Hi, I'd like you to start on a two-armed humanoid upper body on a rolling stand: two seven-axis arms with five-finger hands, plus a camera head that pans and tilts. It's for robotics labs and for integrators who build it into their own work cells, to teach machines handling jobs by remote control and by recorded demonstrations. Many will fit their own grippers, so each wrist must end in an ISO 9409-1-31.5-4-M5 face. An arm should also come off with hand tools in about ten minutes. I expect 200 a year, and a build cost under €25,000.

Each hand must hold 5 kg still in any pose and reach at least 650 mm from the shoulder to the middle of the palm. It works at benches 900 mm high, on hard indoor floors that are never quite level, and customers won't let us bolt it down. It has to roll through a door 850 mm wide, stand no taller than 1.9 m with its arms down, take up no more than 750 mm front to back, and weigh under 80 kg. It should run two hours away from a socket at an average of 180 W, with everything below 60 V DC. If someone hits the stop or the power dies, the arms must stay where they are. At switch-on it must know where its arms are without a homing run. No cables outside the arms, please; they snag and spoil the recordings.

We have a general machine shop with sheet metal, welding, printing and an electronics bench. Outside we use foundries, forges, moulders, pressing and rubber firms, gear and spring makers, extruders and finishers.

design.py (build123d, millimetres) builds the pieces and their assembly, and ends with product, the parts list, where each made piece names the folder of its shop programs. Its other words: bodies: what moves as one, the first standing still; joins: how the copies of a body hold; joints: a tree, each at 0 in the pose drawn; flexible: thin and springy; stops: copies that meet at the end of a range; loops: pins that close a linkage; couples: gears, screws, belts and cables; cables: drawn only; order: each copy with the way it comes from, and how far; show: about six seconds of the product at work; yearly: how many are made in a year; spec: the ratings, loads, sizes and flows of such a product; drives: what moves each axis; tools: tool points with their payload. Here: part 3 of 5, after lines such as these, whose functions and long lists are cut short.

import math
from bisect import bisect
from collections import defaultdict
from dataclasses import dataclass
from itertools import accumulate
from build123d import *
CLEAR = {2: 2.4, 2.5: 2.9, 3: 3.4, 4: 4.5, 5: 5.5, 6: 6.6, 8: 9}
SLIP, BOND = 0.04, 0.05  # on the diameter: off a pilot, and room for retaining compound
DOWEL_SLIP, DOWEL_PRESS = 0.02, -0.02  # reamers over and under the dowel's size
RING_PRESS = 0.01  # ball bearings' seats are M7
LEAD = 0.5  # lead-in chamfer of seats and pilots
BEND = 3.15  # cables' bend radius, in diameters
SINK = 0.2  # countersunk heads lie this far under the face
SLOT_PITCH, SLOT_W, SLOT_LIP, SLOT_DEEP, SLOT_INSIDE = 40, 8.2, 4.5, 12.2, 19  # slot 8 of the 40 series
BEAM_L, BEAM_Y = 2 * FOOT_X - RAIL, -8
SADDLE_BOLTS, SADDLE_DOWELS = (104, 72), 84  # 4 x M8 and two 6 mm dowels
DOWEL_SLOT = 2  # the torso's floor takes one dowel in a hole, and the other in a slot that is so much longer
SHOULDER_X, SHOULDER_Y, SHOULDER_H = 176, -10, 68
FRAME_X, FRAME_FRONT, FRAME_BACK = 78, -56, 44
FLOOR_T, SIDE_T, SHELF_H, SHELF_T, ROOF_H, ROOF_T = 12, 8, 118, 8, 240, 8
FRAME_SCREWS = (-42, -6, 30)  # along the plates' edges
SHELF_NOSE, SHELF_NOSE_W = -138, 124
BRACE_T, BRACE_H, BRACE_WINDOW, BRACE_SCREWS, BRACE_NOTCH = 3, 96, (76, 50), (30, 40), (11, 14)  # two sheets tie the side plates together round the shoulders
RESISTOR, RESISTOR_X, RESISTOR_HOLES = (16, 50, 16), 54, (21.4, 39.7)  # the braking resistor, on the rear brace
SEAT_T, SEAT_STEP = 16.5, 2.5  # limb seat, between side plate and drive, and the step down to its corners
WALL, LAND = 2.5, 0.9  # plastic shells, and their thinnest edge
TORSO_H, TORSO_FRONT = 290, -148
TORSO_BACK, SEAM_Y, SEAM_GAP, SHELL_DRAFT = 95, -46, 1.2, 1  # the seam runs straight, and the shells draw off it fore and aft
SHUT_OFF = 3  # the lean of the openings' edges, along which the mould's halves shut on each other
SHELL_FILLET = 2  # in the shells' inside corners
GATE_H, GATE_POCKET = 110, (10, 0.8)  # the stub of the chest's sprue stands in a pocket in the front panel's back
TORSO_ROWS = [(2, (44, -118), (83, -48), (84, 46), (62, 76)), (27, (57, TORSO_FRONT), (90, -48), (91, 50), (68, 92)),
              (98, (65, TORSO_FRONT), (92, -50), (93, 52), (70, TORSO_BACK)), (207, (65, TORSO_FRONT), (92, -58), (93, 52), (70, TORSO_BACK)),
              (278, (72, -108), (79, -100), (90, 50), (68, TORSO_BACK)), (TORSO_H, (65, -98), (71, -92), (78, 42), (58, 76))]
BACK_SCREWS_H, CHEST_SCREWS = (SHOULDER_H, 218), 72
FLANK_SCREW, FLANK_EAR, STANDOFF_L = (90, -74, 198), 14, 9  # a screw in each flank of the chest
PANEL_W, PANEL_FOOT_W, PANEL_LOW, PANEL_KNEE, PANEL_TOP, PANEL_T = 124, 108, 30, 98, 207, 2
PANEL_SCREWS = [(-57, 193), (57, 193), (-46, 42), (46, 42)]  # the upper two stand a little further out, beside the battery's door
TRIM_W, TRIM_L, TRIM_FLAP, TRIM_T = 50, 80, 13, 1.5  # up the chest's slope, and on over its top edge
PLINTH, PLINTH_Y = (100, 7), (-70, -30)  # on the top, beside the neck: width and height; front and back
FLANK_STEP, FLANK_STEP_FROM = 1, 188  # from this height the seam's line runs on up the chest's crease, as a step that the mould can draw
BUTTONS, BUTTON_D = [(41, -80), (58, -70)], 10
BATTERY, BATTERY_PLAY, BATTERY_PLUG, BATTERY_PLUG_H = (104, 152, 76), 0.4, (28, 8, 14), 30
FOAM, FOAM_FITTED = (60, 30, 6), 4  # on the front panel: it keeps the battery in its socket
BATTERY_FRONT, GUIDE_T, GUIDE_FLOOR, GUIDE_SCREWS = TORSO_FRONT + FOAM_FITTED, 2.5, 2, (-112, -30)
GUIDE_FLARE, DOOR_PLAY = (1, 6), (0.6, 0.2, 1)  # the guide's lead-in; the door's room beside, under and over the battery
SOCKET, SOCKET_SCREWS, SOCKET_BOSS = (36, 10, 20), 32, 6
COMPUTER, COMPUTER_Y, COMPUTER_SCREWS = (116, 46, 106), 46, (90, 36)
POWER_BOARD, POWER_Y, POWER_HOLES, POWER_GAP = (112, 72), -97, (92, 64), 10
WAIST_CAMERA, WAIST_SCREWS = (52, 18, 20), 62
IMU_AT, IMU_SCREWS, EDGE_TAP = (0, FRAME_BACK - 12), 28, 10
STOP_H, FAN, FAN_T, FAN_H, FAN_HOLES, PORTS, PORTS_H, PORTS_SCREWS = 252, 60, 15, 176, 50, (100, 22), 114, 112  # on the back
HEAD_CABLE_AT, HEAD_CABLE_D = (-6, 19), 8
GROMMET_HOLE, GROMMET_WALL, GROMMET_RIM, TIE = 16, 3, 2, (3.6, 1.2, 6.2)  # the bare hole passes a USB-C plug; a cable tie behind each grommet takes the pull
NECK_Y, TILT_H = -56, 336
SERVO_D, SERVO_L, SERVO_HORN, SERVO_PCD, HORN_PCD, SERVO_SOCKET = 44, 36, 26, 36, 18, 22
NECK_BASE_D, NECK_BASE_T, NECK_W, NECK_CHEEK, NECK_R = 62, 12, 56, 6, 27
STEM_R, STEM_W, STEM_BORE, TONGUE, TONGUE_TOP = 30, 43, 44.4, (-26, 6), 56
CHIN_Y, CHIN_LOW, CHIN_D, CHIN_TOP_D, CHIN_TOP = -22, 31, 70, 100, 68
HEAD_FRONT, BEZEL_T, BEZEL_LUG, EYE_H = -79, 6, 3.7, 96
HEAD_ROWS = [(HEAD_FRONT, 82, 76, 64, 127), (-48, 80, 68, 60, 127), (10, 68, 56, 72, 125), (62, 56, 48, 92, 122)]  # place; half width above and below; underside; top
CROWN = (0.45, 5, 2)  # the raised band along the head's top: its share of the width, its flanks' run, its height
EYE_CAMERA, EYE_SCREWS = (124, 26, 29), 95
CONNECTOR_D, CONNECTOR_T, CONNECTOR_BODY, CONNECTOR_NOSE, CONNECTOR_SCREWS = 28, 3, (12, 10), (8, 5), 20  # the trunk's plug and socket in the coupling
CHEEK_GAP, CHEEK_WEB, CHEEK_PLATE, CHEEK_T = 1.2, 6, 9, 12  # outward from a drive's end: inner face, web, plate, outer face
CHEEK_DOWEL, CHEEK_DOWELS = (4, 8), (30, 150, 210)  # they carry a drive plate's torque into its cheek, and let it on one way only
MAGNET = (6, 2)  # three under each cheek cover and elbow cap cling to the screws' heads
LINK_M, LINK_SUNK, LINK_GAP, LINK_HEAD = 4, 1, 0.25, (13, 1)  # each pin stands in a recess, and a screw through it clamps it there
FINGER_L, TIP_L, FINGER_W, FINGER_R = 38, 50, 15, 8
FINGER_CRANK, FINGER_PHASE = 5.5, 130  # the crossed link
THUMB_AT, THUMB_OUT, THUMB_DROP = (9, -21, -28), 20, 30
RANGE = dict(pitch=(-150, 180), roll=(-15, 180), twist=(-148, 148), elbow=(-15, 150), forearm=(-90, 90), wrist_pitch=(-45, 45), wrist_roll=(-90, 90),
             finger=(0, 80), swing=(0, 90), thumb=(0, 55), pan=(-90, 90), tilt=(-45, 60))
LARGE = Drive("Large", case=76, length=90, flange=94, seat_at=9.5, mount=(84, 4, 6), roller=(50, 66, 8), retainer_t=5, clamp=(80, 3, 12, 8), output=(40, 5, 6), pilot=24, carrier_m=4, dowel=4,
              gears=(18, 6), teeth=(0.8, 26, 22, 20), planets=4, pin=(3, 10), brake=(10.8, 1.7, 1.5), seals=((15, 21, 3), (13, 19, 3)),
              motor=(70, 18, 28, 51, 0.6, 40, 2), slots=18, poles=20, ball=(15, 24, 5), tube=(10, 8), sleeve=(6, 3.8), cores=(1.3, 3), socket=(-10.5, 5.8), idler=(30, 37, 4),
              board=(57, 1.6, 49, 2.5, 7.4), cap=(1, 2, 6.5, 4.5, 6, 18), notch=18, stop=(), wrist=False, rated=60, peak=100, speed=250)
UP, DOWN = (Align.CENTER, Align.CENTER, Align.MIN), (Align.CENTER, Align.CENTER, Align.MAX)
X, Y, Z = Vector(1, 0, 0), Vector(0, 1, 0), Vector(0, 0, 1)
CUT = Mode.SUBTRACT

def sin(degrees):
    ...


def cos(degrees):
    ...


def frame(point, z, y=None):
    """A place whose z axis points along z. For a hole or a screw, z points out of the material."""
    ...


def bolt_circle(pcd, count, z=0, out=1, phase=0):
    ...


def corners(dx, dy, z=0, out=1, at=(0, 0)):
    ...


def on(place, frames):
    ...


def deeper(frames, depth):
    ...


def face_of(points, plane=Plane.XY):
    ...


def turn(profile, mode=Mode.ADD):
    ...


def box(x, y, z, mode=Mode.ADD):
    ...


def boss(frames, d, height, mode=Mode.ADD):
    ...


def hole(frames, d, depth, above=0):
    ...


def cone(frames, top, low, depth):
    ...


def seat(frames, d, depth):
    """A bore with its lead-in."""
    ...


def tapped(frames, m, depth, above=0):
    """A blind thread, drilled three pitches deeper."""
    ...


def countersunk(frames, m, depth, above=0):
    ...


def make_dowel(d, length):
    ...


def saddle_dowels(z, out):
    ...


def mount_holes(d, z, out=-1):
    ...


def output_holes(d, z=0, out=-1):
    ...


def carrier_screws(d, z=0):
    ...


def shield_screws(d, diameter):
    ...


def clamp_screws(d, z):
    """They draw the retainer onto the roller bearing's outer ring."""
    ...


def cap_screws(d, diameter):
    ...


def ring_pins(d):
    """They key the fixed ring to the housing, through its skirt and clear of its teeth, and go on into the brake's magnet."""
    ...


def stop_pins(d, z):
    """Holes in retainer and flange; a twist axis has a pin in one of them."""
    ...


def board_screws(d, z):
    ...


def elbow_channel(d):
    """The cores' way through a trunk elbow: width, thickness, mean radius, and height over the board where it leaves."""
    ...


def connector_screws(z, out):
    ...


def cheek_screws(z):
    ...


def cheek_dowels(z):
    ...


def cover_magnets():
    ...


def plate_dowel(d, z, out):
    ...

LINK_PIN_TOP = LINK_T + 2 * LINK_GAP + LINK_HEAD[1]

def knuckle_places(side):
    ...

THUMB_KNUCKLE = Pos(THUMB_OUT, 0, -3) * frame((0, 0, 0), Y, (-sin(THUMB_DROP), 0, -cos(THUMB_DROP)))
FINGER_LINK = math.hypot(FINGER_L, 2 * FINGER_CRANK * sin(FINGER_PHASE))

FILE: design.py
# ================================================================ torso
FRAME_D, FRAME_Y, SIDE_X = FRAME_BACK - FRAME_FRONT, (FRAME_BACK + FRAME_FRONT) / 2, FRAME_X - SIDE_T
IMU_HOLES = [Pos(IMU_AT[0] + s * IMU_SCREWS / 2, IMU_AT[1], FLOOR_T) for s in (-1, 1)]
PAN_SCREWS = on(Pos(0, NECK_Y), bolt_circle(SERVO_PCD, 4, 0, -1, 45))


def edge_screws(z, out):
    return [frame((s * (FRAME_X - SIDE_T / 2), y, z), Z * out) for s in (-1, 1) for y in FRAME_SCREWS]


FLOOR_HOLE, FLOOR_SLOT = on(Pos(0, BEAM_Y), saddle_dowels(0, -1))


def make_torso_floor():
    with BuildPart() as floor:
        with BuildSketch():
            with Locations((0, FRAME_Y)):
                RectangleRounded(2 * FRAME_X, FRAME_D, 3)
            with Locations((0, BEAM_Y)):
                RectangleRounded(60, 56, 10, mode=CUT)
        extrude(amount=FLOOR_T)
        hole(IMU_HOLES, 3, FLOOR_T)
        countersunk(edge_screws(0, -1), 4, FLOOR_T)
        hole(corners(*SADDLE_BOLTS, 0, -1, (0, BEAM_Y)), 8, FLOOR_T)
        seat([FLOOR_HOLE], 6 + DOWEL_SLIP, FLOOR_T)
        with BuildSketch():
            with Locations(FLOOR_SLOT.position):
                SlotCenterToCenter(DOWEL_SLOT, 6 + SLIP)
        extrude(amount=FLOOR_T, mode=CUT)
        chamfer(floor.edges(Select.LAST).group_by(Axis.Z)[0], LEAD)
    return floor.part


def side_frames(places):
    return [frame((y, z, SIDE_T), Z) for y, z in places]


SIDE_SHELF = side_frames((y - FRAME_Y, SHELF_H + SHELF_T / 2) for y in FRAME_SCREWS)
SIDE_EDGES = [frame((FRAME_D / 2, z, SIDE_T / 2), X) for z in BACK_SCREWS_H]
SIDE_EDGES += [frame((y - FRAME_Y, z, SIDE_T / 2), Y * out) for y in FRAME_SCREWS for z, out in ((FLOOR_T, -1), (ROOF_H, 1))]
BRACE_ROWS = [SHOULDER_H + s * z for s in (-1, 1) for z in BRACE_SCREWS]
SIDE_EDGES += [frame((s * FRAME_D / 2, z, SIDE_T / 2), X * s) for s in (-1, 1) for z in BRACE_ROWS]
SIDE_SEAT = Pos(SHOULDER_Y - FRAME_Y, SHOULDER_H, SIDE_T) * Rot(0, 0, 90)
SIDE_EAR = Pos(FLANK_SCREW[1] - FRAME_Y, FLANK_SCREW[2], SIDE_T)


def make_torso_side(side):
    """Lies flat: x is the torso's depth, y its height. The left plate is countersunk from above, the right one from below."""
    with BuildPart() as plate:
        with BuildSketch() as outline:
            with Locations((0, (FLOOR_T + ROOF_H) / 2)):
                Rectangle(FRAME_D, ROOF_H - FLOOR_T)
            with Locations((0, SIDE_EAR.position.Y)):
                SlotCenterPoint((SIDE_EAR.position.X / 2, 0), (SIDE_EAR.position.X, 0), FLANK_EAR)
            fillet([v for v in outline.vertices() if abs(v.X + FRAME_D / 2) < 0.01 and FLOOR_T + 1 < v.Y < ROOF_H - 1], 8)
            with Locations((0, (SHELF_H + SHELF_T + ROOF_H) / 2)):
                RectangleRounded(46, 82, 10, mode=CUT)
        extrude(amount=SIDE_T)
        outer = lambda frames: frames if side > 0 else [frame((f.position.X, f.position.Y, 0), -Z) for f in frames]
        seat(outer([SIDE_SEAT]), LARGE.case, SIDE_T)
        hole(on(SIDE_SEAT, mount_holes(LARGE, 0, 1)), LARGE.mount[1], SIDE_T)
        countersunk(outer(SIDE_SHELF), 4, SIDE_T)
        tapped(SIDE_EDGES, 4, EDGE_TAP)
        hole([SIDE_EAR], 3, SIDE_T)
    return plate.part


BRACE_HOLES = [Pos(s * (FRAME_X - SIDE_T / 2), z, BRACE_T) for s in (-1, 1) for z in BRACE_ROWS]
RESISTOR_PLACE = Pos(RESISTOR_X, SHOULDER_H, BRACE_T)


def resistor_screws(z):
    return [Pos(s * RESISTOR_HOLES[0] / 2, s * RESISTOR_HOLES[1] / 2, z) for s in (-1, 1)]


def brace_outline():
    """x is the torso's width, y its height. The cables pass the window, and the back shell's bosses the notches."""
    with BuildSketch() as outline:
        with Locations((0, SHOULDER_H)):
            RectangleRounded(2 * FRAME_X, BRACE_H, 3)
            RectangleRounded(*BRACE_WINDOW, 10, mode=CUT)
            with GridLocations(2 * FRAME_X, 0, 2, 1):
                RectangleRounded(2 * BRACE_NOTCH[0], BRACE_NOTCH[1], 3, mode=CUT)
    return outline.sketch


def make_torso_brace():
    with BuildPart() as brace:
        extrude(brace_outline(), BRACE_T)
        hole(BRACE_HOLES, CLEAR[4], BRACE_T)
        hole(on(RESISTOR_PLACE, resistor_screws(0)), 3, BRACE_T)
    return brace.part


def make_resistor():
    with BuildPart() as resistor:
        Box(*RESISTOR, align=UP)
        fillet(resistor.edges().filter_by(Axis.Y).group_by(Axis.Z)[-1], 5)
        for lug in resistor_screws(0):
            box((0, lug.position.X * 1.3), (lug.position.Y - 4, lug.position.Y + 4), (0, 2))
        hole(resistor_screws(2), 3.2, 2)
    return resistor.part


def make_standoff():
    """Its stud points down from z = 0."""
    with BuildPart() as standoff:
        with BuildSketch():
            RegularPolygon(5.5 / 2, 6, major_radius=False)
        extrude(amount=STANDOFF_L)
        Cylinder(1.5, 6, align=DOWN)
        hole([Pos(0, 0, STANDOFF_L)], 3, 7)
    return standoff.part


def make_limb_seat():
    """z = 0 bears on the drive's flange. Its corners, toward y, close the back shell's notch up to the seam."""
    r, reach = LARGE.flange / 2, SHOULDER_Y - SEAM_Y - SEAM_GAP / 2
    half = [(r * cos(SHUT_OFF), -r * sin(SHUT_OFF)), ((r + reach * sin(SHUT_OFF)) / cos(SHUT_OFF), reach)]
    with BuildPart() as ring:
        with BuildSketch(Plane.XY.offset(SEAT_STEP)) as outline:
            Polygon(*half, *[(-x, y) for x, y in half[::-1]], align=None)
            fillet(outline.vertices().group_by(Axis.Y)[-1], 2)
            Circle(LARGE.flange / 2)
            fillet([v for v in outline.vertices() if abs(v.Y - reach) < 0.01 and abs(v.X) < LARGE.case / 2], 8)
        extrude(amount=SEAT_T - SEAT_STEP)
        Cylinder(LARGE.flange / 2, SEAT_STEP, align=UP)
        seat([frame((0, 0, 0), -Z)], LARGE.case, SEAT_T)
        hole(mount_holes(LARGE, SEAT_T, 1), CLEAR[LARGE.mount[1]], SEAT_T)
    return ring.part


GUIDE_W, GUIDE_BACK = BATTERY[0] + 2 * (BATTERY_PLAY + GUIDE_T), BATTERY_FRONT + BATTERY[1] + GUIDE_T
SOCKET_PLACE = Pos(0, GUIDE_BACK, GUIDE_FLOOR + BATTERY_PLUG_H)  # on the guide
SOCKET_HOLES = [frame((0, SOCKET_BOSS, s * SOCKET_SCREWS / 2), Y) for s in (-1, 1)]
GUIDE_HOLES = [frame((s * (GUIDE_W / 2 + 2.7), y, 0), -Z) for s in (-1, 1) for y in GUIDE_SCREWS]
SHELF_EDGES = [frame((s * SIDE_X, y, SHELF_T / 2), X * s) for s in (-1, 1) for y in FRAME_SCREWS] + [frame((s * CHEST_SCREWS / 2, SHELF_NOSE, SHELF_T / 2), -Y) for s in (-1, 1)]
COMPUTER_HOLES = [frame((s * COMPUTER_SCREWS[0] / 2, COMPUTER_SCREWS[1], 0), -Z) for s in (-1, 1)]

def make_shelf():
    with BuildPart() as shelf:
        with BuildSketch() as outline:
            with Locations((0, FRAME_Y)):
                Rectangle(2 * SIDE_X, FRAME_D)
            with Locations((0, SHELF_NOSE / 2)):
                RectangleRounded(SHELF_NOSE_W, -SHELF_NOSE, 8)
            fillet([v for v in outline.vertices() if abs(v.Y - FRAME_FRONT) < 0.01 and abs(v.X) < SIDE_X - 1], 7.5)
            with Locations((0, -80)):
                RectangleRounded(64, 76, 10, mode=CUT)
        extrude(amount=SHELF_T)
        hole(corners(*POWER_HOLES, SHELF_T, 1, (0, POWER_Y)), 3, SHELF_T)
        hole(GUIDE_HOLES, CLEAR[3], SHELF_T)
        countersunk(COMPUTER_HOLES, 4, SHELF_T)
        tapped(SHELF_EDGES, 4, EDGE_TAP)
    return shelf.part


def make_torso_roof():
    with BuildPart() as roof:
        with BuildSketch() as outline:
            with Locations((0, FRAME_Y)):
                RectangleRounded(2 * FRAME_X, FRAME_D, 3)
            with Locations((0, NECK_Y)):
                Circle(SERVO_D / 2 + 4)
            fillet([v for v in outline.vertices() if abs(v.Y - FRAME_FRONT) < 0.01 and abs(v.X) < SERVO_D], 8)
            with Locations((0, 8)):
                RectangleRounded(116, 54, 10, mode=CUT)
        extrude(amount=ROOF_T)
        countersunk(edge_screws(ROOF_T, 1), 4, ROOF_T)
        countersunk(PAN_SCREWS, 3, ROOF_T)
    return roof.part


def make_battery_guide():
    """A sleeve that the battery slides into from the front."""
    back, roof, window = GUIDE_BACK - GUIDE_T, GUIDE_FLOOR + BATTERY[2] + 2 * BATTERY_PLAY, (BATTERY_PLUG[0] + 2, 3 * GUIDE_T, BATTERY_PLUG[2] + 2)
    with BuildPart() as guide:
        box((-GUIDE_W / 2, GUIDE_W / 2), (SHELF_NOSE, GUIDE_BACK), (0, roof + GUIDE_T))
        fillet(guide.edges().filter_by(Axis.Y).group_by(Axis.Z)[-1], 1)
        box((GUIDE_T - GUIDE_W / 2, GUIDE_W / 2 - GUIDE_T), (SHELF_NOSE, back), (GUIDE_FLOOR, roof), CUT)
        for flare, y in ((GUIDE_FLARE[0], SHELF_NOSE), (0, SHELF_NOSE + GUIDE_FLARE[1])):
            with BuildSketch(Plane.XZ.offset(-y)):
                with Locations((0, (GUIDE_FLOOR + roof) / 2)):
                    Rectangle(GUIDE_W - 2 * (GUIDE_T - flare), roof - GUIDE_FLOOR + 2 * flare)
        loft(mode=CUT)
        box((-40, 40), (SHELF_NOSE, back - 10), (GUIDE_FLOOR + 1, 99), CUT)
        with Locations(SOCKET_PLACE):
            Box(*window, mode=CUT)
        boss(deeper(GUIDE_HOLES, 12), 7.5, 12)
        hole(GUIDE_HOLES, 2.3, 10)
        boss(on(SOCKET_PLACE, deeper(SOCKET_HOLES, SOCKET_BOSS)), 8, SOCKET_BOSS)
        hole(on(SOCKET_PLACE, SOCKET_HOLES), 2.3, SOCKET_BOSS + GUIDE_T - 1.2)  # blind, to keep the tips from the battery
    return guide.part


def make_battery():
    with BuildPart() as battery:
        Box(*BATTERY, align=(Align.CENTER, Align.MIN, Align.MIN))
        fillet(battery.edges().filter_by(Axis.Y), 3)
        box((-30, 30), (0, 12), (45, 63), CUT)  # finger pull, with a lip to hook the fingers behind
        box((-30, 30), (2, 12), (63, 71), CUT)
        with Locations((0, BATTERY[1] + BATTERY_PLUG[1] / 2, BATTERY_PLUG_H)):
            Box(*BATTERY_PLUG)
    return battery.part


def make_battery_socket():
    """y = 0 bears on the guide's back."""
    with BuildPart() as socket:
        Box(*SOCKET, align=(Align.CENTER, Align.MIN, Align.CENTER))
        with BuildSketch(Plane.XZ.offset(-SOCKET_BOSS)):
            SlotCenterToCenter(SOCKET_SCREWS, 9, rotation=90)
        extrude(amount=-3)
        Box(BATTERY_PLUG[0] + 0.2, 2 * (BATTERY_PLUG[1] - GUIDE_T + 0.3), BATTERY_PLUG[2] + 0.2, mode=CUT)
        hole(deeper(SOCKET_HOLES, -3), CLEAR[3], 3)
    return socket.part


def make_foam_pad():
    """Drawn as it is sold; the battery squeezes it by a third."""
    with BuildPart() as pad:
        Box(*FOAM, align=DOWN)
    return pad.part


def make_computer():
    with BuildPart() as computer:
        Box(*COMPUTER, align=UP)
        fillet(computer.edges().filter_by(Axis.Y), 4)
        with Locations((0, COMPUTER[1] / 2, COMPUTER[2] / 2)):
            with GridLocations(7, 0, 14, 1):
                Box(4, 24, COMPUTER[2] + 1, mode=CUT)  # heat sink
        hole(on(Pos(0, -COMPUTER_Y), COMPUTER_HOLES), 4, 8)
    return computer.part


def make_power_board():
    with BuildPart() as board:
        Box(*POWER_BOARD, 1.6, align=UP)
        hole(corners(*POWER_HOLES, 1.6), 3.2, 1.6)
    return board.part


def make_imu():
    with BuildPart() as imu:
        Box(20, 18, 9, align=UP)
        with BuildSketch():
            SlotCenterToCenter(IMU_SCREWS, 9)
        extrude(amount=2)
        hole([Pos(s * IMU_SCREWS / 2, 0, 2) for s in (-1, 1)], CLEAR[3], 2)
    return imu.part


def torso_body(wall=0):
    wires, slope = [], math.tan(math.radians(SHELL_DRAFT))
    for k, (z, front, crease, flank, back) in enumerate(TORSO_ROWS):
        z += wall * ((k == 0) - (k == len(TORSO_ROWS) - 1))
        lean = 1 if front[1] == TORSO_FRONT else 1.25
        a, c = Vector(front[0] - 0.7 * wall, front[1] + lean * wall, z), Vector(crease[0] - wall, crease[1] + 0.4 * wall, z)
        b = (a + c) / 2 + (c - a).cross(Z) * 0.06
        side = [c, Vector(flank[0] - wall, SEAM_Y, z), Vector(flank[0] - wall - slope * (flank[1] - SEAM_Y), flank[1] - 0.3 * wall, z), Vector(back[0] - 0.6 * wall, back[1] - wall, z)]
        m = lambda p: Vector(-p.X, p.Y, p.Z)
        rear = side + [m(p) for p in side[::-1]]
        wires.append(Wire([Edge.make_three_point_arc(a, b, c), *map(Edge.make_line, rear, rear[1:]), Edge.make_three_point_arc(m(c), m(b), m(a)), Edge.make_line(m(a), a)]))
    low, high = TORSO_ROWS[0][0] + wall + 0.1, TORSO_H - wall - 0.1
    drawn = [(SEAM_Y + y, z + way * slope * abs(y)) for z, way in ((low, 1), (high, -1)) for y in (-150 * way, 0, 150 * way)]
    return (Solid.make_loft(wires, ruled=True) & Solid.extrude(face_of(drawn, Plane.YZ.offset(-120)), X * 240)) + plinth(wall)


def plinth(wall):
    wires = []
    for y in (PLINTH_Y[0] + wall, SEAM_Y, PLINTH_Y[1] - wall):
        inset = wall + abs(y - SEAM_Y) * math.tan(math.radians(SHELL_DRAFT))
        x, top = PLINTH[0] / 2 - inset, TORSO_H + PLINTH[1] - inset
        half = [(x, y, TORSO_H - 10), (x, y, top - 2), (x - 2, y, top)]
        wires.append(Wire.make_polygon(half + [(-u, v, w) for u, v, w in half[::-1]]))
    return Solid.make_loft(wires, ruled=True)


def flank_steps():
    """Each is open toward the front."""
    line = [(TORSO_ROWS[3][3][0], SEAM_Y - SEAM_GAP, FLANK_STEP_FROM)] + [(*crease, z) for z, _, crease, *_ in TORSO_ROWS[3:5]]
    line.append((*line[-1][:2], line[-1][2] + 3))
    ahead = Vector(-sin(SHELL_DRAFT), -cos(SHELL_DRAFT)) * 30
    feet = [Vector(x - FLANK_STEP * bool(k), y, z) for k, (x, y, z) in enumerate(line)]
    left = Solid.make_loft([Wire.make_polygon([p, p + ahead, p + ahead + X * 5, p + X * 5]) for p in feet], ruled=True)
    return [left, left.mirror(Plane.YZ)]


def on_top(x, y):
    """A place on the shells' top, which falls away from the seam by the draft."""
    side = math.copysign(1, y - SEAM_Y)
    return frame((x, y, TORSO_H - 0.1 - abs(y - SEAM_Y) * math.tan(math.radians(SHELL_DRAFT))), (0, side * sin(SHELL_DRAFT), cos(SHELL_DRAFT)), Y)


def past_seam(side):
    """All that lies before (-1) or behind (1) the seam between the two shells, with the seam's gap."""
    return Pos(0, SEAM_Y + side * (100 - SEAM_GAP / 2), TORSO_H / 2) * Box(240, 200, TORSO_H + 20, mode=Mode.PRIVATE)


def shell_room(side):
    """The inside of the chest (-1) or of the back (1), rounded wherever its walls fold in by over 20 degrees."""
    room, normals = (torso_body(WALL) - past_seam(-side)).solid(), defaultdict(list)
    for face in room.faces().sort_by(Axis((0, 0, 0), Y * side))[1:]:
        for edge in face.edges():
            normals[edge].append(face.normal_at(edge @ 0.5))
    folds = [edge for edge, n in normals.items() if edge.length > SHELL_FILLET and n[0].get_angle(n[-1]) > 20 and not room.is_inside(edge @ 0.5 + (n[0] - n[-1]) * 0.3)]
    return room.fillet(SHELL_FILLET, folds)


BACK_SCREWS = [frame((s * (FRAME_X - SIDE_T / 2), FRAME_BACK + 3, z), Y) for s in (-1, 1) for z in BACK_SCREWS_H]
FRONT_SCREWS = [frame((s * CHEST_SCREWS / 2, SHELF_NOSE - 3, SHELF_H + SHELF_T / 2), -Y) for s in (-1, 1)]
FLANK_SCREWS = [frame((s * FLANK_SCREW[0], *FLANK_SCREW[1:]), X * s, Y) for s in (-1, 1)]
FLANK_GRIP = FLANK_SCREW[0] - FRAME_X - STANDOFF_L


def tapered(frames, d, length, mode=Mode.ADD):
    """A boss or a pocket that widens with the draft."""
    with Locations(*frames):
        Cone(d / 2, d / 2 + length * math.tan(math.radians(SHELL_DRAFT)), length, align=UP, mode=mode)


def screw_wells(places):
    """Bosses that bear on the frame."""
    with BuildPart() as wells:
        tapered(deeper(places, 3), 12, 50)
        add(torso_body(WALL / 2), mode=Mode.INTERSECT)
    return wells.part


def screw_pockets(places):
    with BuildPart() as pockets:
        boss(deeper(places, 3), CLEAR[4], 3)
        tapered(places, 7.6, 70)
    return pockets.part


def floor_opening(side):
    """In the chest (-1) or the back (1); it widens toward the seam."""
    end, past = (FRAME_BACK if side > 0 else FRAME_FRONT) + side * 0.5, SEAM_Y - side
    half = [(FRAME_X + 0.5, end), (FRAME_X + 0.5 + abs(end - past) * math.tan(math.radians(SHUT_OFF)), past)]
    return Solid.extrude(face_of(half + [(-x, y) for x, y in half[::-1]], Plane.XY.offset(-40)), Z * (40 + FLOOR_T))


def shoulder_opening(side):
    """Open toward the seam, so that either shell comes off with the arms in place."""
    r, lean = LARGE.flange / 2 + 0.5, math.tan(math.radians(SHUT_OFF))
    start = (r * sin(SHUT_OFF), r * cos(SHUT_OFF))
    half = [start, (SEAM_Y - SHOULDER_Y, start[1] + lean * (start[0] + SHOULDER_Y - SEAM_Y))]
    with BuildPart(mode=Mode.PRIVATE) as opening:
        with BuildSketch(Plane((side * (FRAME_X + 2), SHOULDER_Y, SHOULDER_H), x_dir=Y, z_dir=X)):
            Circle(r)
            Polygon(*half, *[(y, -z) for y, z in half[::-1]], align=None)
        extrude(amount=side * 60)
    return opening.part


def shell_openings(side):
    return [floor_opening(side), neck_opening(), shoulder_opening(-1), shoulder_opening(1)]


def slope_place(start, end):
    """The middle of a sloping face of the chest, pointing outward."""
    start, end = Vector(0, *start), Vector(0, *end)
    return frame((start + end) / 2, X.cross(end - start), end - start)


TRIM_PLACE = slope_place(*[(row[1][1], row[0]) for row in TORSO_ROWS[3:5]])
WAIST_PLACE = slope_place((TORSO_ROWS[0][1][1] + 1.25 * WALL, TORSO_ROWS[0][0] + WALL), (TORSO_FRONT + WALL, TORSO_ROWS[1][0]))  # on the wall's inner face
PANEL_OUTLINE = [(PANEL_FOOT_W / 2, PANEL_LOW), (PANEL_W / 2, PANEL_KNEE), (PANEL_W / 2, PANEL_TOP), (-PANEL_W / 2, PANEL_TOP), (-PANEL_W / 2, PANEL_KNEE), (-PANEL_FOOT_W / 2, PANEL_LOW)]
PANEL_INSERTS = [frame((x, TORSO_FRONT, z), -Y) for x, z in PANEL_SCREWS]
WAIST_HOLES = [Pos(s * WAIST_SCREWS / 2, 0, WALL) for s in (-1, 1)]
AIR_INLETS = [frame((s * x, y, 2), -Z) for s in (-1, 1) for x in (8, 20, 32, 44) for y in (-68, -80, -92)]
BUTTON_PLACES, GROMMET_PLACE = [on_top(x, y) for x, y in BUTTONS], on_top(*HEAD_CABLE_AT)


def neck_opening():
    r = NECK_BASE_D / 2 + 1
    half = [(r * cos(SHUT_OFF), NECK_Y - r * sin(SHUT_OFF)), ((r + (SEAM_Y - NECK_Y) * sin(SHUT_OFF)) / cos(SHUT_OFF), SEAM_Y), (r - 4, SEAM_Y + 4)]
    with BuildPart(mode=Mode.PRIVATE) as opening:
        with BuildSketch(Plane.XY.offset(TORSO_H - 6)):
            with Locations((0, NECK_Y)):
                Circle(r)
            Polygon(*half, *[(-x, y) for x, y in half[::-1]], align=None)
        extrude(amount=46, dir=Z)
    return opening.part


def camera_window():
    with BuildPart() as window:
        with BuildSketch(Plane.XZ.offset(-WAIST_PLACE.position.Y - 12)):
            with Locations((0, WAIST_PLACE.position.Z - 1)):
                RectangleRounded(WAIST_CAMERA[0] - 6, 11, 2)
        extrude(amount=30, taper=-SHELL_DRAFT)
    return window.part


def flank_pads():
    """Lands inside the chest, which slide onto the standoffs."""
    with BuildPart() as pads:
        for place in FLANK_SCREWS:
            land = place * Pos(0, 0, 0.03 - FLANK_GRIP) * Rot(SHELL_DRAFT, 0, 0)
            extrude(land * face_of([(-5, 5), (-6, -20), (6, -20), (5, 5)]), FLANK_GRIP)
        add(torso_body(WALL / 2), mode=Mode.INTERSECT)
    return pads.part


def chest_moulding():
    beside, under, over = DOOR_PLAY
    sill = SHELF_H + SHELF_T + GUIDE_FLOOR
    with BuildPart() as shell:
        add(torso_body())
        add(past_seam(1), mode=CUT)
        add(shell_room(-1), mode=CUT)
        add([screw_wells(FRONT_SCREWS), flank_pads()])
        add([screw_pockets(FRONT_SCREWS), camera_window(), *flank_steps(), *shell_openings(-1)], mode=CUT)
        tapered([f * Pos(0, 0, -7) for f in PANEL_INSERTS], 8, 6)
        hole(PANEL_INSERTS, 4, 8)
        box((-BATTERY[0] / 2 - beside, BATTERY[0] / 2 + beside), (TORSO_FRONT - 1, TORSO_FRONT + 4), (sill - under, sill + BATTERY[2] + over), CUT)  # the battery's door
    return shell.part


def make_chest_shell():
    with BuildPart() as shell:
        add(chest_moulding())
        countersunk(on(WAIST_PLACE, WAIST_HOLES), 2.5, WALL + 1, 1)
        countersunk(FLANK_SCREWS, 3, FLANK_GRIP + 1)
        cone(deeper(FLANK_SCREWS, -1.5), 2.24 * 3 + 2 * SINK + 3, 2.24 * 3 + 2 * SINK, 1.5)  # it runs out in the leaning flank
        hole(AIR_INLETS, 7, 6)
        hole(BUTTON_PLACES, BUTTON_D + 0.2, 4, 1)
    return shell.part


def back_place(z):
    return frame((0, TORSO_BACK, z), Y, Z)


PORTS_PLACE = back_place(PORTS_H)
FAN_SCREWS = on(back_place(FAN_H), corners(FAN_HOLES, FAN_HOLES))
PORT_HOLES = [PORTS_PLACE * Pos(s * PORTS_SCREWS / 2, 0, 0) for s in (-1, 1)]


def back_moulding():
    with BuildPart() as shell:
        add(torso_body())
        add(past_seam(-1), mode=CUT)
        add(shell_room(1), mode=CUT)
        add(screw_wells(BACK_SCREWS))
        pad = face_of([(-12, -12), (12, -12), (14, 70), (-14, 70)], Plane(GROMMET_PLACE).offset(-GROMMET_WALL))  # thickens the wall for the grommet
        add(Solid.extrude(pad, Plane(GROMMET_PLACE).z_dir * 1.5) & torso_body(WALL / 2))
        add([screw_pockets(BACK_SCREWS), *shell_openings(1)], mode=CUT)
        hole([back_place(STOP_H)], 16.2, 4)  # stop button
        hole(FAN_SCREWS, CLEAR[4], 4)
        hole(PORT_HOLES, CLEAR[3], 4)
        with BuildSketch(Plane(back_place(FAN_H))):  # air outlet
            for k in range(-3, 4):
                with Locations((0, 7 * k)):
                    SlotOverall(2 * math.sqrt(27 ** 2 - (7 * k) ** 2), 4)
        extrude(amount=-4, mode=CUT)
        with Locations(PORTS_PLACE):
            Box(PORTS[0] + 0.6, PORTS[1] + 0.6, 4, align=DOWN, mode=CUT)
    return shell.part


def make_back_shell():
    with BuildPart() as shell:
        add(back_moulding())
        hole([GROMMET_PLACE], GROMMET_HOLE, 4, 1)
    return shell.part


def make_front_panel():
    with BuildPart() as panel:
        with BuildSketch() as outline:
            Polygon(*PANEL_OUTLINE, align=None)
            fillet([v for v in outline.vertices() if v.Y != PANEL_KNEE], 3)
            with Locations(*PANEL_SCREWS):
                Circle(CLEAR[3] / 2, mode=CUT)
        extrude(amount=PANEL_T)
        hole([frame((0, GATE_H, 0), -Z)], *GATE_POCKET)
    return panel.part


def make_red_trim():
    """Lies on the chest's slope, and bends over its top edge."""
    foot, knee, top = (Vector(row[1][1], row[0]) for row in TORSO_ROWS[3:])
    edge, bend = (knee - foot).length / 2, (knee - foot).get_angle(top - knee)
    start, end = edge - TRIM_L, (edge + TRIM_FLAP * cos(bend), -TRIM_FLAP * sin(bend))
    with BuildPart() as trim:
        with BuildSketch(Plane.YZ):
            Polygon((start, 0), (edge, 0), end, (end[0] + TRIM_T * sin(bend), end[1] + TRIM_T * cos(bend)), (edge + TRIM_T * sin(bend / 2) / cos(bend / 2), TRIM_T), (start, TRIM_T), align=None)
        extrude(amount=TRIM_W / 2, both=True)
        outside = [face for face in trim.faces() if face.normal_at().Z > 0.9]
        chamfer([e for face in outside for e in face.edges() if abs(e.center().Y - edge) > 1], 0.7)
    return trim.part


def make_button():
    with BuildPart() as button:
        turn([(0, -16), (BUTTON_D / 2, -16), (BUTTON_D / 2, 0), (7, 0), (7, 2.5, 0.8), (4.5, 2.5), (4.5, 6, 1), (0, 6)])
    return button.part


def make_panel_nut(bore, across, height):
    with BuildPart() as nut:
        with BuildSketch():
            RegularPolygon(across / 2, 6, major_radius=False)
            Circle(bore / 2, mode=CUT)
        extrude(amount=-height)
    return nut.part


def make_stop_button():
    with BuildPart() as button:
        turn([(0, -28), (7.5, -28), (7.5, -12), (8, -12), (8, 0), (10, 0), (10, 5), (6, 5), (6, 13), (15, 13), (15, 22), (11, 27), (0, 27)])
    return button.part


def make_fan():
    with BuildPart() as fan:
        with BuildSketch():
            RectangleRounded(FAN, FAN, 4)
            Circle(FAN / 2 - 1.5, mode=CUT)
            Circle(14.5)
        extrude(amount=-FAN_T)
        with Locations((0, 0, -FAN_T / 2)):
            for k in range(7):
                with Locations(Rot(0, 0, 360 * k / 7) * Pos(21, 0, 0) * Rot(40, 0, 0)):
                    Box(15.6, 14, 1)
        hole(corners(FAN_HOLES, FAN_HOLES), 4.3, FAN_T)
    return fan.part


def make_port_panel():
    """Ethernet, two USB, fieldbus, charging and remote stop sockets in one moulding; z = 0 bears on the wall's inside."""
    with BuildPart() as ports:
        Box(PORTS_SCREWS + 10, PORTS[1] + 6, 6, align=DOWN)
        with Locations((0, 0, WALL)):
            Box(*PORTS, 24, align=DOWN)
            for x, w, h in ((-39, 12, 11), (-21, 13, 6), (-5, 9, 3.5)):
                with Locations((x, 0, 0)):
                    Box(w, h, 12, align=DOWN, mode=CUT)
        hole([Pos(x, 0, WALL) for x in (10, 25, 40)], 11, 10)
        hole([Pos(s * PORTS_SCREWS / 2, 0, 0) for s in (-1, 1)], 3, 6)
    return ports.part


def make_waist_camera():
    with BuildPart() as camera:
        Box(*WAIST_CAMERA, align=DOWN)
        fillet(camera.edges().filter_by(Axis.Z), 4)
        with BuildSketch():
            SlotCenterToCenter(WAIST_SCREWS, 8)
        extrude(amount=-6)
        hole([Pos(x, 0, 0) for x in (-16, 0, 16)], 8, 1)
        hole(deeper(WAIST_HOLES, WALL), 2.5, 6)
    return camera.part


def make_grommet():
    """Slit down one side: it is opened round the cable once the plug is through the hole."""
    r, groove, low = HEAD_CABLE_D / 2, GROMMET_HOLE / 2, -GROMMET_WALL - GROMMET_RIM
    with BuildPart() as grommet:
        turn([(r, GROMMET_RIM, 0.3), (groove + 2, GROMMET_RIM, 0.6), (groove + 2, 0), (groove, 0), (groove, -GROMMET_WALL), (groove + 1.2, -GROMMET_WALL), (groove + 1.2, low, 1), (r, low, 0.3)])
        box((-GROMMET_HOLE, 0), (-0.1, 0.1), (low, GROMMET_RIM), CUT)
    return grommet.part


def make_cable_tie():
    """Closed round the head's cable; z = 0 bears on a grommet."""
    wide, thick, head = TIE
    r = HEAD_CABLE_D / 2
    with BuildPart() as tie:
        with BuildSketch(Plane.XY.offset(-head / 2)):
            Circle(r + thick)
            Rectangle(r + thick, r + thick, align=Align.MIN)
            Circle(r, mode=CUT)
        extrude(amount=wide / 2, both=True)
        box((r - 2.6, r + 3.8), (r, r + 4.6), (-head, 0))
    return tie.part


# ================================================================ head
def make_servo_case():
    """z = 0 is the horn's face, and the case lies behind it."""
    with BuildPart() as case:
        turn([(0, -SERVO_L), (SERVO_D / 2, -SERVO_L, 1), (SERVO_D / 2, -1, 1), (SERVO_HORN / 2 + 0.05, -1), (SERVO_HORN / 2 + 0.05, -7.05), (0, -7.05)])
        hole(bolt_circle(SERVO_PCD, 4, -SERVO_L, -1, 45), 3, 6)
        hole([frame((0, SERVO_D / 2, -SERVO_SOCKET), Y)], 7, 4)  # its socket
    return case.part


def make_servo_horn():
    with BuildPart() as horn:
        Cylinder(SERVO_HORN / 2, 7, align=DOWN)
        hole(bolt_circle(HORN_PCD, 4, 0, 1, 45), 3, 6)
    return horn.part


PAN_H = ROOF_H + ROOF_T + SERVO_L  # the pan servo's horn
NECK_RISE, NECK_IN = TILT_H - PAN_H, NECK_W / 2 - NECK_CHEEK
NECK_BASE_TOP = NECK_BASE_T + 2
TILT_HORN = frame((NECK_IN, 0, 0), X, Z)
NECK_IDLER, PULL_DOWEL = (5, 11, 5), (12, 3, 6)  # the idler's pin: length, and the thread that draws it out, with its depth


def make_pull_dowel():
    length, m, depth = PULL_DOWEL
    with BuildPart() as pin:
        add(make_dowel(NECK_IDLER[0], length))
        hole([Pos(0, 0, length)], m, depth)
    return pin.part


def make_neck_yoke():
    """Stands on the pan servo's horn."""
    axis = Pos(0, 0, NECK_RISE)
    with BuildPart() as yoke:
        with BuildSketch(Plane.YZ) as cheek:
            with Locations((0, NECK_RISE)):
                Circle(NECK_R)
            half = [(13, 0), (13, NECK_BASE_TOP), (6.5, NECK_BASE_TOP), (NECK_R * cos(30), NECK_RISE - NECK_R * sin(30))]
            Polygon(*half, *[(-y, z) for y, z in half[::-1]], align=None)
            fillet([v for v in cheek.vertices() if abs(v.Y - NECK_BASE_TOP) < 0.01 and abs(v.X) < 12], 3.2)
        extrude(amount=NECK_W / 2, both=True)
        box((-NECK_IN, NECK_IN), (-40, 40), (NECK_BASE_TOP, 99), CUT)
        Cylinder(NECK_BASE_D / 2, NECK_BASE_TOP, align=UP)
        countersunk(bolt_circle(HORN_PCD, 4, NECK_BASE_TOP, 1, 45), 3, NECK_BASE_TOP)
        countersunk(on(axis * TILT_HORN, bolt_circle(HORN_PCD, 4, NECK_CHEEK, 1, 45)), 3, NECK_CHEEK)
        hole([axis * frame((-NECK_W / 2, 0, 0), -X)], NECK_IDLER[0] + DOWEL_PRESS, NECK_CHEEK)
    return yoke.part


STEM_FLOOR = NECK_IN - SERVO_L
TONGUE_SCREWS = [frame((s * 12, TONGUE[1], CHIN_LOW + 14), Y) for s in (-1, 1)]
TILT_LEAD = Pos(NECK_IN - SERVO_SOCKET, 0, TONGUE_TOP)


def make_head_stem():
    """The barrel round the tilt servo, with a tongue that the head sits on."""
    with BuildPart() as stem:
        with BuildSketch(Plane.YZ) as side:
            Circle(STEM_R)
            with Locations((sum(TONGUE) / 2, TONGUE_TOP / 2)):
                Rectangle(TONGUE[1] - TONGUE[0], TONGUE_TOP)
            fillet([v for v in side.vertices() if 5 < v.Y < TONGUE_TOP - 1], 5.5)
        extrude(amount=STEM_W / 2, both=True)
        seat([frame((STEM_W / 2, 0, 0), X)], STEM_BORE, STEM_W / 2 - STEM_FLOOR)
        back = frame((-STEM_W / 2, 0, 0), -X, Z)
        countersunk(on(back, bolt_circle(SERVO_PCD, 4, 0, 1, 45)), 3, 9)
        hole([back], NECK_IDLER[1] - RING_PRESS, NECK_IDLER[2])
        hole([back], NECK_IDLER[1] - 2, 9)
        tapped(TONGUE_SCREWS, 3, 7)
        hole([TILT_LEAD], 8, TONGUE_TOP - SERVO_D / 2 + 2)
    return stem.part


def head_section(y, top, low, z0, z1, wall=0):
    with BuildSketch(Plane.XZ.offset(-y)) as sketch:
        knee = z0 + 0.4 * (z1 - z0)
        share, run, rise = CROWN
        half = [(low - 14 - 0.5 * wall, z0 + wall), (top - 2 - wall, knee), (top - wall, z1 - 9 - 0.4 * wall), (top - 16 - 0.3 * wall, z1 - wall),
                (share * top - 0.2 * wall, z1 - wall), (share * top - run - 0.2 * wall, z1 + rise - wall)]
        Polygon(*half, *[(-x, z) for x, z in half[::-1]], align=None)
        fillet(sketch.vertices(), max(6 - wall, 3))
    return sketch.sketch.face()


def head_body(wall=0):
    rows = [(HEAD_ROWS[0][0] - (1 if wall else 0), *HEAD_ROWS[0][1:]), *HEAD_ROWS[1:-1], (HEAD_ROWS[-1][0] - wall, *HEAD_ROWS[-1][1:])]
    return Solid.make_loft([head_section(*row, wall).outer_wire() for row in rows], ruled=True)


BEZEL_SCREWS = [frame((s * 42, HEAD_FRONT + 7, HEAD_ROWS[0][3] - 0.5), -Z) for s in (-1, 1)]
HEAD_CABLE_OUT = frame((-30, HEAD_ROWS[-1][0], 105), Y)
EYE_PLACE = frame((0, HEAD_FRONT - BEZEL_T + 3, EYE_H), -Y, Z)


def make_head_shell():
    with BuildPart() as shell:
        add(head_body())
        with Locations((0, CHIN_Y, CHIN_LOW)):
            Cone(CHIN_D / 2, CHIN_TOP_D / 2, CHIN_TOP - CHIN_LOW, align=UP)
        with Locations((0, CHIN_Y, CHIN_TOP)):
            Cylinder(CHIN_TOP_D / 2, 14, align=UP)
        add(head_body(WALL), mode=CUT)
        for x, y, z in (screw.position for screw in BEZEL_SCREWS):
            box((x - 5, x + 5), (HEAD_FRONT, y + 5), (z + WALL - 1, z + BEZEL_LUG - 0.1))  # pads under the bezel's lugs
        boss(deeper([HEAD_CABLE_OUT], GROMMET_WALL), GROMMET_HOLE + 6, 1)
        with BuildSketch(Plane.XY.offset(CHIN_LOW + 14)):  # the chin is hollow ahead of the tongue's socket
            with Locations((0, CHIN_Y)):
                Circle(CHIN_D / 2)
            with Locations((0, TONGUE[0] - 3)):
                Rectangle(2 * CHIN_D, 2 * CHIN_D, align=(Align.CENTER, Align.MIN), mode=CUT)
        extrude(amount=30, mode=CUT)
        box((-STEM_W / 2 - 0.2, STEM_W / 2 + 0.2), (TONGUE[0] - 0.2, TONGUE[1]), (CHIN_LOW, TONGUE_TOP), CUT)
        box((-STEM_W / 2 - 0.2, STEM_W / 2 + 0.2), (TONGUE[1], TONGUE[1] + 6), (CHIN_LOW, CHIN_LOW + 5), CUT)
        hole(deeper(TONGUE_SCREWS, -4), CLEAR[3], 4)
        hole(deeper(TONGUE_SCREWS, -4), 6.5, 0, 30)
        with BuildSketch(Plane.XZ.offset(CHIN_D / 2 - CHIN_Y + 1)):  # the dimple in the chin
            with Locations((0, CHIN_LOW + 13)):
                SlotOverall(46, 18)
        extrude(amount=20, mode=CUT)
        hole(BEZEL_SCREWS, 2.4, 5)
        hole(BEZEL_SCREWS, 5, 0, 3)
        hole([HEAD_CABLE_OUT], GROMMET_HOLE, 4)
        hole([TILT_LEAD], 10, 1, 30)
    return shell.part


def make_bezel():
    """The head's face, with a cradle for the camera."""
    front = HEAD_FRONT - BEZEL_T
    with BuildPart() as bezel:
        loft([head_section(*HEAD_ROWS[0]), head_section(HEAD_FRONT - 3, *HEAD_ROWS[0][1:]), head_section(front, *HEAD_ROWS[0][1:], 3)], ruled=True)
        with BuildSketch(Plane.XZ.offset(-HEAD_FRONT)):
            with Locations((0, EYE_H)):
                SlotOverall(EYE_CAMERA[0] + 6, EYE_CAMERA[2] + 6)
        extrude(amount=-EYE_CAMERA[1] - 1)
        for screw in BEZEL_SCREWS:
            x, y, z = screw.position
            box((x - 5, x + 5), (HEAD_FRONT, y + 5), (z + BEZEL_LUG, EYE_H))
        with BuildSketch(Plane(EYE_PLACE * Pos(0, 0, 3))):
            SlotOverall(EYE_CAMERA[0] + 0.5, EYE_CAMERA[2] + 0.5)
        extrude(amount=-EYE_CAMERA[1] - 3, mode=CUT)
        loft([head_section(front, *HEAD_ROWS[0][1:], 6), head_section(front + 2.5, *HEAD_ROWS[0][1:], 7.5)], ruled=True, mode=CUT)
        hole(on(EYE_PLACE, eye_holes(4)), CLEAR[4], 4)
        hole([EYE_PLACE * frame((-30, 0, -EYE_CAMERA[1] - 4), -Z)], 16, 4)  # the camera's plug
        hole(deeper(BEZEL_SCREWS, WALL), 1.8, 8)
    return bezel.part


def eye_holes(behind):
    return [frame((s * EYE_SCREWS / 2, 0, -EYE_CAMERA[1] - behind), -Z) for s in (-1, 1)]


def make_eye_camera():
    with BuildPart() as camera:
        with BuildSketch():
            SlotOverall(EYE_CAMERA[0], EYE_CAMERA[2])
        extrude(amount=-EYE_CAMERA[1])
        with BuildSketch():
            SlotOverall(EYE_CAMERA[0] - 8, EYE_CAMERA[2] - 8)
        extrude(amount=-1.5, mode=CUT)
        hole(eye_holes(0), 4, 5)
    return camera.part


def make_eye_glass():
    with BuildPart() as glass:
        with BuildSketch(Plane.XY.offset(-0.3)):
            SlotOverall(EYE_CAMERA[0] - 8, EYE_CAMERA[2] - 8)
        extrude(amount=-1.2)
        hole([Pos(x, 0, -0.3) for x in (-47.5, -12, 10, 47.5)], 11, 0.6)
    return glass.part


# ================================================================ where every copy lies, what moves with it, and when it goes in
PLACES, BODIES = defaultdict(list), defaultdict(list)
JOINS, JOINTS, STOPS, COUPLES, LOOPS, DRIVES, TOOLS, CABLES, ORDER = ([] for _ in range(9))
GROUND = "stand"
BODIES[GROUND] = []


def point(place, p=(0, 0, 0)):
    return (place * Pos(p)).position


def way(place, v=Z):
    return point(place, v) - place.position


def copy(piece, place, body):
    PLACES[piece].append(place)
    BODIES[body].append(f"{piece}-{len(PLACES[piece])}")
    return BODIES[body][-1]


def step(steps, names, comes=None, travel=120):
    steps.append({"put": list(names)} | ({"from": comes, "travel": travel} if steps and comes is not None else {}))


def put(steps, piece, place, body, comes=None, travel=120):
    step(steps, [name := copy(piece, place, body)], comes, travel)
    return name


def group(steps, name, inner, comes=None, travel=160):
    steps.append({"group": name, "steps": inner})
    step(steps, ["@" + name], comes, travel)


def screws(steps, kind, m, length, frames, body, sunk=0):
    """Screws that go in along their own axes; those that lie side by side go in one step."""
    # In drives, arms and neck, screws go in with thread-locking compound, as do the castors' stems
    sunk += SINK * (kind == "Countersunk")
    rows = defaultdict(list)
    for f in frames:
        rows[tuple(round(v, 6) for v in way(f))].append(copy(f"{kind} screw {'' if kind == 'Tapping' else 'M'}{m:g}x{length:g}", f * Pos(0, 0, -sunk), body))
    for comes, names in rows.items():
        step(steps, names, comes, length + 4)
    return [name for names in rows.values() for name in names]


def dowel(steps, d, length, place, deep, host, body):
    """Pressed into a hole of its host whose mouth is place."""
    name = put(steps, f"Dowel {d:g}x{length:g}", place * Pos(0, 0, -deep), body, way(place), length + 4)
    JOINS.append([name, host, "press"])


def slot_nuts(steps, frames, under):
    """One nut for each screw; under is the profile's face below the frame, and the slot runs along the frame's y."""
    for f in frames:
        name = copy("Slot nut M8", f * Pos(0, 0, -under - SLOT_LIP) * Rot(0, 0, 90), GROUND)
        step(steps, [name], way(f, Y), 1000)


def hinge(name, on_body, moves, place, axis, span=None, drawn=0, **more):
    JOINTS.append({"name": name, "type": "hinge", "on": on_body, "moves": moves, "at": place.position, "axis": way(place, axis)}
                  | ({"range": [round(v - drawn, 2) for v in span]} if span else {}) | more)


def ball_bearing(steps, size, place, host, outer_body, inner_body, comes):
    rings = [copy(f"Bearing {size[0]}x{size[1]} {ring}", place, body) for ring, body in (("outer", outer_body), ("inner", inner_body))]
    step(steps, rings, comes)
    if host:
        JOINS.append([rings[0], host, "press"])
    return rings[0]


def cable(d, *legs, finish="black rubber"):
    """Each leg is (body, place, corners...); every corner is rounded to a good three diameters."""
    path = [(body, point(place, p)) for body, place, *spots in legs for p in spots]
    ways = [(b - a).normalized() for (_, a), (_, b) in zip(path, path[1:])]
    through = [[*path[0], ways[0]]]
    for (body, corner), before, after in zip(path[1:], ways, ways[1:]):
        back = BEND * d * math.tan(math.radians(before.get_angle(after)) / 2)
        through += [[body, corner - before * back, before], [body, corner + after * back, after]]
    through.append([*path[-1], ways[-1]])
    CABLES.append({"d": d, "finish": finish, "through": [spot for spot, last in zip(through, [None] + through) if not last or (spot[1] - last[1]).length > 0.5]})


def elbow_turn(d):
    return Rot(0, 0, math.degrees(math.atan2(d.socket[1], d.socket[0] + 4)))


def tube_end(d):
    """The trunk's braid ends here, in the hollow shaft."""
    return 0, 0, d.magnet_end - 2

def module(d, joint, case, out, fixed, turning, sense, idler=False, lever=None, stop=None, through=False):
    """Builds one joint module aside. case and out are its place as its housing and its output are turned; sense is 1 if the joint turns the output about +z.
    With a lever no trunk is in the hollow shaft; with through it passes the board by."""
    steps, rotor, planets, n, front, rear = [], joint + " rotor", joint + " planets", d.name + " ", -way(case), way(case)
    at = lambda z, place=case: place * Pos(0, 0, z)
    rear_seal, nose_seal = (f"Shaft seal {bore}x{outside}" for bore, outside, _ in d.seals)
    housing = put(steps, n + "housing", case, fixed)
    ring, output, carrier, sun = reducer = [copy(n + "ring gear", case, fixed), copy(n + "output ring", out, turning), copy(n + "carrier", case, planets), copy(n + "sun", case, rotor)]
    step(steps, reducer, rear)
    JOINS.append([put(steps, nose_seal, at(d.plate_end - d.seal_lip - d.seals[1][2], out), turning, front, 30), output, "press"])
    inner = []
    shield = put(inner, n + "front shield", case, fixed)
    JOINS.append([put(inner, rear_seal, at(d.wave_at) * Rot(180, 0, 0), fixed, rear, 20), shield, "press"])
    group(steps, joint + " front shield", inner, rear)
    put(steps, f"Wave washer {d.ball[1]}", at(d.wave_at), fixed, rear)
    ball_bearing(steps, d.ball, at(d.front_ball_at), None, fixed, rotor, rear)
    brake, disc = unit = [copy(n + "brake magnet", case, fixed), copy(n + "brake disc", case, rotor)]
    step(steps, unit, rear)
    for mouth in on(case, ring_pins(d)):
        dowel(steps, *d.pin, mouth, d.pin[1] + 0.15, housing, fixed)
    inner = []
    shaft = put(inner, n + "rotor shaft", case, rotor)
    JOINS.append([magnets := put(inner, n + "rotor", at(d.rotor_at), rotor, rear), shaft, "glue"])
    group(steps, rotor, inner, rear)
    stator = copy(n + "stator", at(d.stack_at), fixed)
    step(steps, [stator, copy(n + "windings", at(d.stack_at), fixed)], rear)
    second = ball_bearing(steps, d.ball, at(d.rear_ball_at), None, fixed, rotor, rear)
    JOINS.append([second, put(steps, n + "rear shield", case, fixed, rear), "press"])
    screws(steps, "Countersunk", d.shield_m, 5, on(case, shield_screws(d, d.case - SLIP)), fixed)
    rollers = [copy(n + "roller bearing outer", at(d.roller_at), fixed), copy(n + "roller bearing inner", at(d.roller_at), turning)]
    step(steps, rollers, front)
    flange = put(steps, n + "output flange", out, turning, front)
    screws(steps, "Cap", d.carrier_m, 12 if d.wrist else 14, on(out, carrier_screws(d)), turning, d.carrier_sunk)
    retainer = put(steps, n + "retainer", case, fixed, front)
    screws(steps, "Countersunk", d.clamp[1], d.clamp[3], on(case, clamp_screws(d, d.nose)), fixed)
    seal = put(steps, n + "lip seal", at(d.nose), fixed, front)
    if stop is not None:
        dowel(steps, *d.stop[:2], case * stop_pins(d, d.flange_at)[stop], d.flange_t - 0.2, housing, fixed)
    tube = put(steps, n + "wire tube", out, turning, rear)
    motor_ring = put(steps, n + "motor magnet ring", case, rotor, rear)
    output_ring = put(steps, n + "output magnet ring", at(d.magnet_end - 1.6, out), turning, rear)
    put(steps, n + "heat pad", at(d.rear_end), fixed, rear)
    board = put(steps, ("Wrist driver" if d.wrist else "Driver") + " board", at(d.board_at), fixed, rear)
    screws(steps, "Cap", d.board[3], 5 if d.wrist else 6, on(case, board_screws(d, d.board_top)), fixed)
    if not lever:
        JOINS.append([put(steps, n + "cable sleeve", at(d.sleeve[1], out), turning, front), tube, "glue"])
    if through:
        JOINS.append([put(steps, "Trunk bush", at(d.board_top), fixed, rear, 10), board, "press"])
    elif not lever:
        JOINS.append([put(steps, ("Wrist trunk" if d.wrist else "Trunk") + " elbow", at(d.board_top) * elbow_turn(d), fixed, rear, 10), board, "glue"])
        (x, y), high = d.socket, d.board_top + elbow_channel(d)[3]
        cable(d.cores[0], (fixed, case, tube_end(d), (0, 0, high), *[(x + 4, y, high)] * bool(y), (x, y, high)))
    cap = put(steps, n + "end cap", case, fixed, rear)
    screws(steps, "Countersunk", d.board[3], 5 if d.wrist else 6, on(case, cap_screws(d, d.case - SLIP)), fixed)
    JOINS.extend([[ring, housing, "glue"], [shield, ring, "glue"], [brake, ring, "glue"], [stator, housing, "glue"], [sun, shaft, "glue"], [disc, shaft, "glue"], [seal, retainer, "press"],
                  [tube, flange, "glue"], [motor_ring, shaft, "glue"], [output_ring, tube, "glue"]])
    if idler:
        ball_bearing(steps, d.idler, at(d.length - d.idler[2]), cap, fixed, turning, rear)
    for body, part, ratio in ((rotor, sun, d.ratio), (planets, carrier, d.ratio / d.carrier_ratio)):
        hinge(body, fixed, body, case, Z)
        COUPLES.append({"follows": body, "drive": lever or joint, "ratio": sense * ratio, "between": [part, output], "unit": True})
    DRIVES.append({"joint": joint, "by": [stator, magnets], "rated": d.rated, "peak": d.peak, "speed": d.speed, "brake": True})
    core = 0.8 if d.wrist else 1.4  # three cores side by side; the brake's two come through a stator slot and lie with them
    corner = Vector(d.motor_plug) - Y * (BEND * core + 0.2)
    cable(core, (fixed, case, (0, corner.Y, d.rear_at - 1), corner, d.motor_plug), finish="red rubber")
    return steps


def mount(steps, d, case, body, length=None):
    screws(steps, "Cap", d.mount[1], length or {4: 12, 3: 10, 2.5: 8}[d.mount[1]], on(case, mount_holes(d, d.flange_at)), body)


def cheeks(steps, d, name, plate, hub, fork, body, cover):
    """Closes a fork on its module: the drive plate on one side, the idler hub on the other, and their covers."""
    for mouth in on(plate, cheek_dowels(CHEEK_WEB)):
        dowel(steps, *CHEEK_DOWEL, mouth, CHEEK_WEB + CHEEK_DOWEL[1] - CHEEK_PLATE + 0.2, fork, body)
    inner = []
    host = put(inner, d.name + " drive plate", plate, body)
    dowel(inner, d.dowel, 10, plate * plate_dowel(d, 0, -1)[0], 5, host, body)
    group(steps, name + " drive plate", inner, way(plate), 30)
    screws(steps, "Cap", d.output[1], 12, on(plate, output_holes(d, CHEEK_PLATE, 1)), body, d.output[1] + 0.2)
    put(steps, "Idler hub", hub, body, way(hub), 30)
    for place, which in ((plate, " drive cover"), (hub, " idler cover")):
        heads, inner = screws(steps, "Countersunk", 3, 8, on(place, cheek_screws(CHEEK_PLATE)), body), []
        lid = put(inner, cover, place, body)
        magnets = [copy("Magnet", f, body) for f in on(place, deeper(cover_magnets(), MAGNET[1]))]
        step(inner, magnets, -way(place), 10)
        for magnet, screw in zip(magnets, heads[::2]):
            JOINS.extend([[magnet, lid, "glue"], [magnet, screw, "magnet"]])
        group(steps, name + which, inner, way(place), 20)


def connector(steps, piece, place, body):
    put(steps, piece, place, body, way(place), 30)
    screws(steps, "Countersunk", 2.5, 8, on(place, connector_screws(CONNECTOR_T - 0.2, 1)), body)


def link_pin(steps, place, body, screw_length):
    put(steps, "Link pin", place, body, way(place), 20)
    screws(steps, "Countersunk", LINK_M, screw_length, [place * Pos(0, 0, LINK_PIN_TOP)], body)


def finger(unit, name, base, place, span, angle):
    """One finger: its first bone, its tip and the crossed link between palm and tip."""
    bone = place * Rot(0, 0, angle)
    crank = Vector(FINGER_CRANK * cos(FINGER_PHASE - angle), FINGER_CRANK * sin(FINGER_PHASE - angle))  # the palm's pin, seen from the bone
    reach = crank - X * FINGER_L
    swing = math.degrees(math.acos((reach.length ** 2 + FINGER_CRANK ** 2 - FINGER_LINK ** 2) / (2 * reach.length * FINGER_CRANK)))
    pin = math.degrees(math.atan2(reach.Y, reach.X)) + swing
    rod = X * FINGER_L + Vector(cos(pin), sin(pin)) * FINGER_CRANK - crank
    tip, link = bone * Pos(FINGER_L) * Rot(0, 0, pin + FINGER_PHASE), bone * Pos(crank) * Rot(0, 0, math.degrees(math.atan2(rod.Y, rod.X)))
    unit += [copy("Finger bone", bone, name), copy("Finger tip", tip, name + " tip"), copy("Finger link", link, name + " link")]
    hinge(name, base[1], name, place, Z, span, angle)
    hinge(name + " tip", name, name + " tip", tip, Z)
    hinge(name + " link", base[1], name + " link", link, Z)
    LOOPS.append({"between": [name + " link", name + " tip"], "at": point(link, (FINGER_LINK, 0, 2.2)), "axis": way(link)})
    DRIVES.append({"joint": name, "by": [base[0], unit[-3]], "rated": 0.6, "peak": 1.2, "speed": 120})


def hand(hand_name, side, place, body, pose):
    """side is the way along x that the palm faces."""
    unit = [palm := copy(f"{hand_name.title()} palm", place, body)]
    for name, knuckle_place, angle in zip(("index", "middle", "ring", "little"), knuckle_places(side), pose["fingers"]):
        finger(unit, f"{hand_name} {name}", (palm, body), place * knuckle_place, RANGE["finger"], angle)
    swing, base = f"{hand_name} thumb swing", place * Pos(side * THUMB_AT[0], *THUMB_AT[1:]) * Rot(0, 0, side * pose["swing"] - 90)
    unit.append(root := copy("Thumb base", base, swing))
    hinge(swing, body, swing, base, Z * side, RANGE["swing"], pose["swing"])
    DRIVES.append({"joint": swing, "by": [palm, root], "rated": 0.6, "peak": 1.2, "speed": 120})
    finger(unit, f"{hand_name} thumb", (root, swing), base * THUMB_KNUCKLE, RANGE["thumb"], pose["thumb"])
    return unit
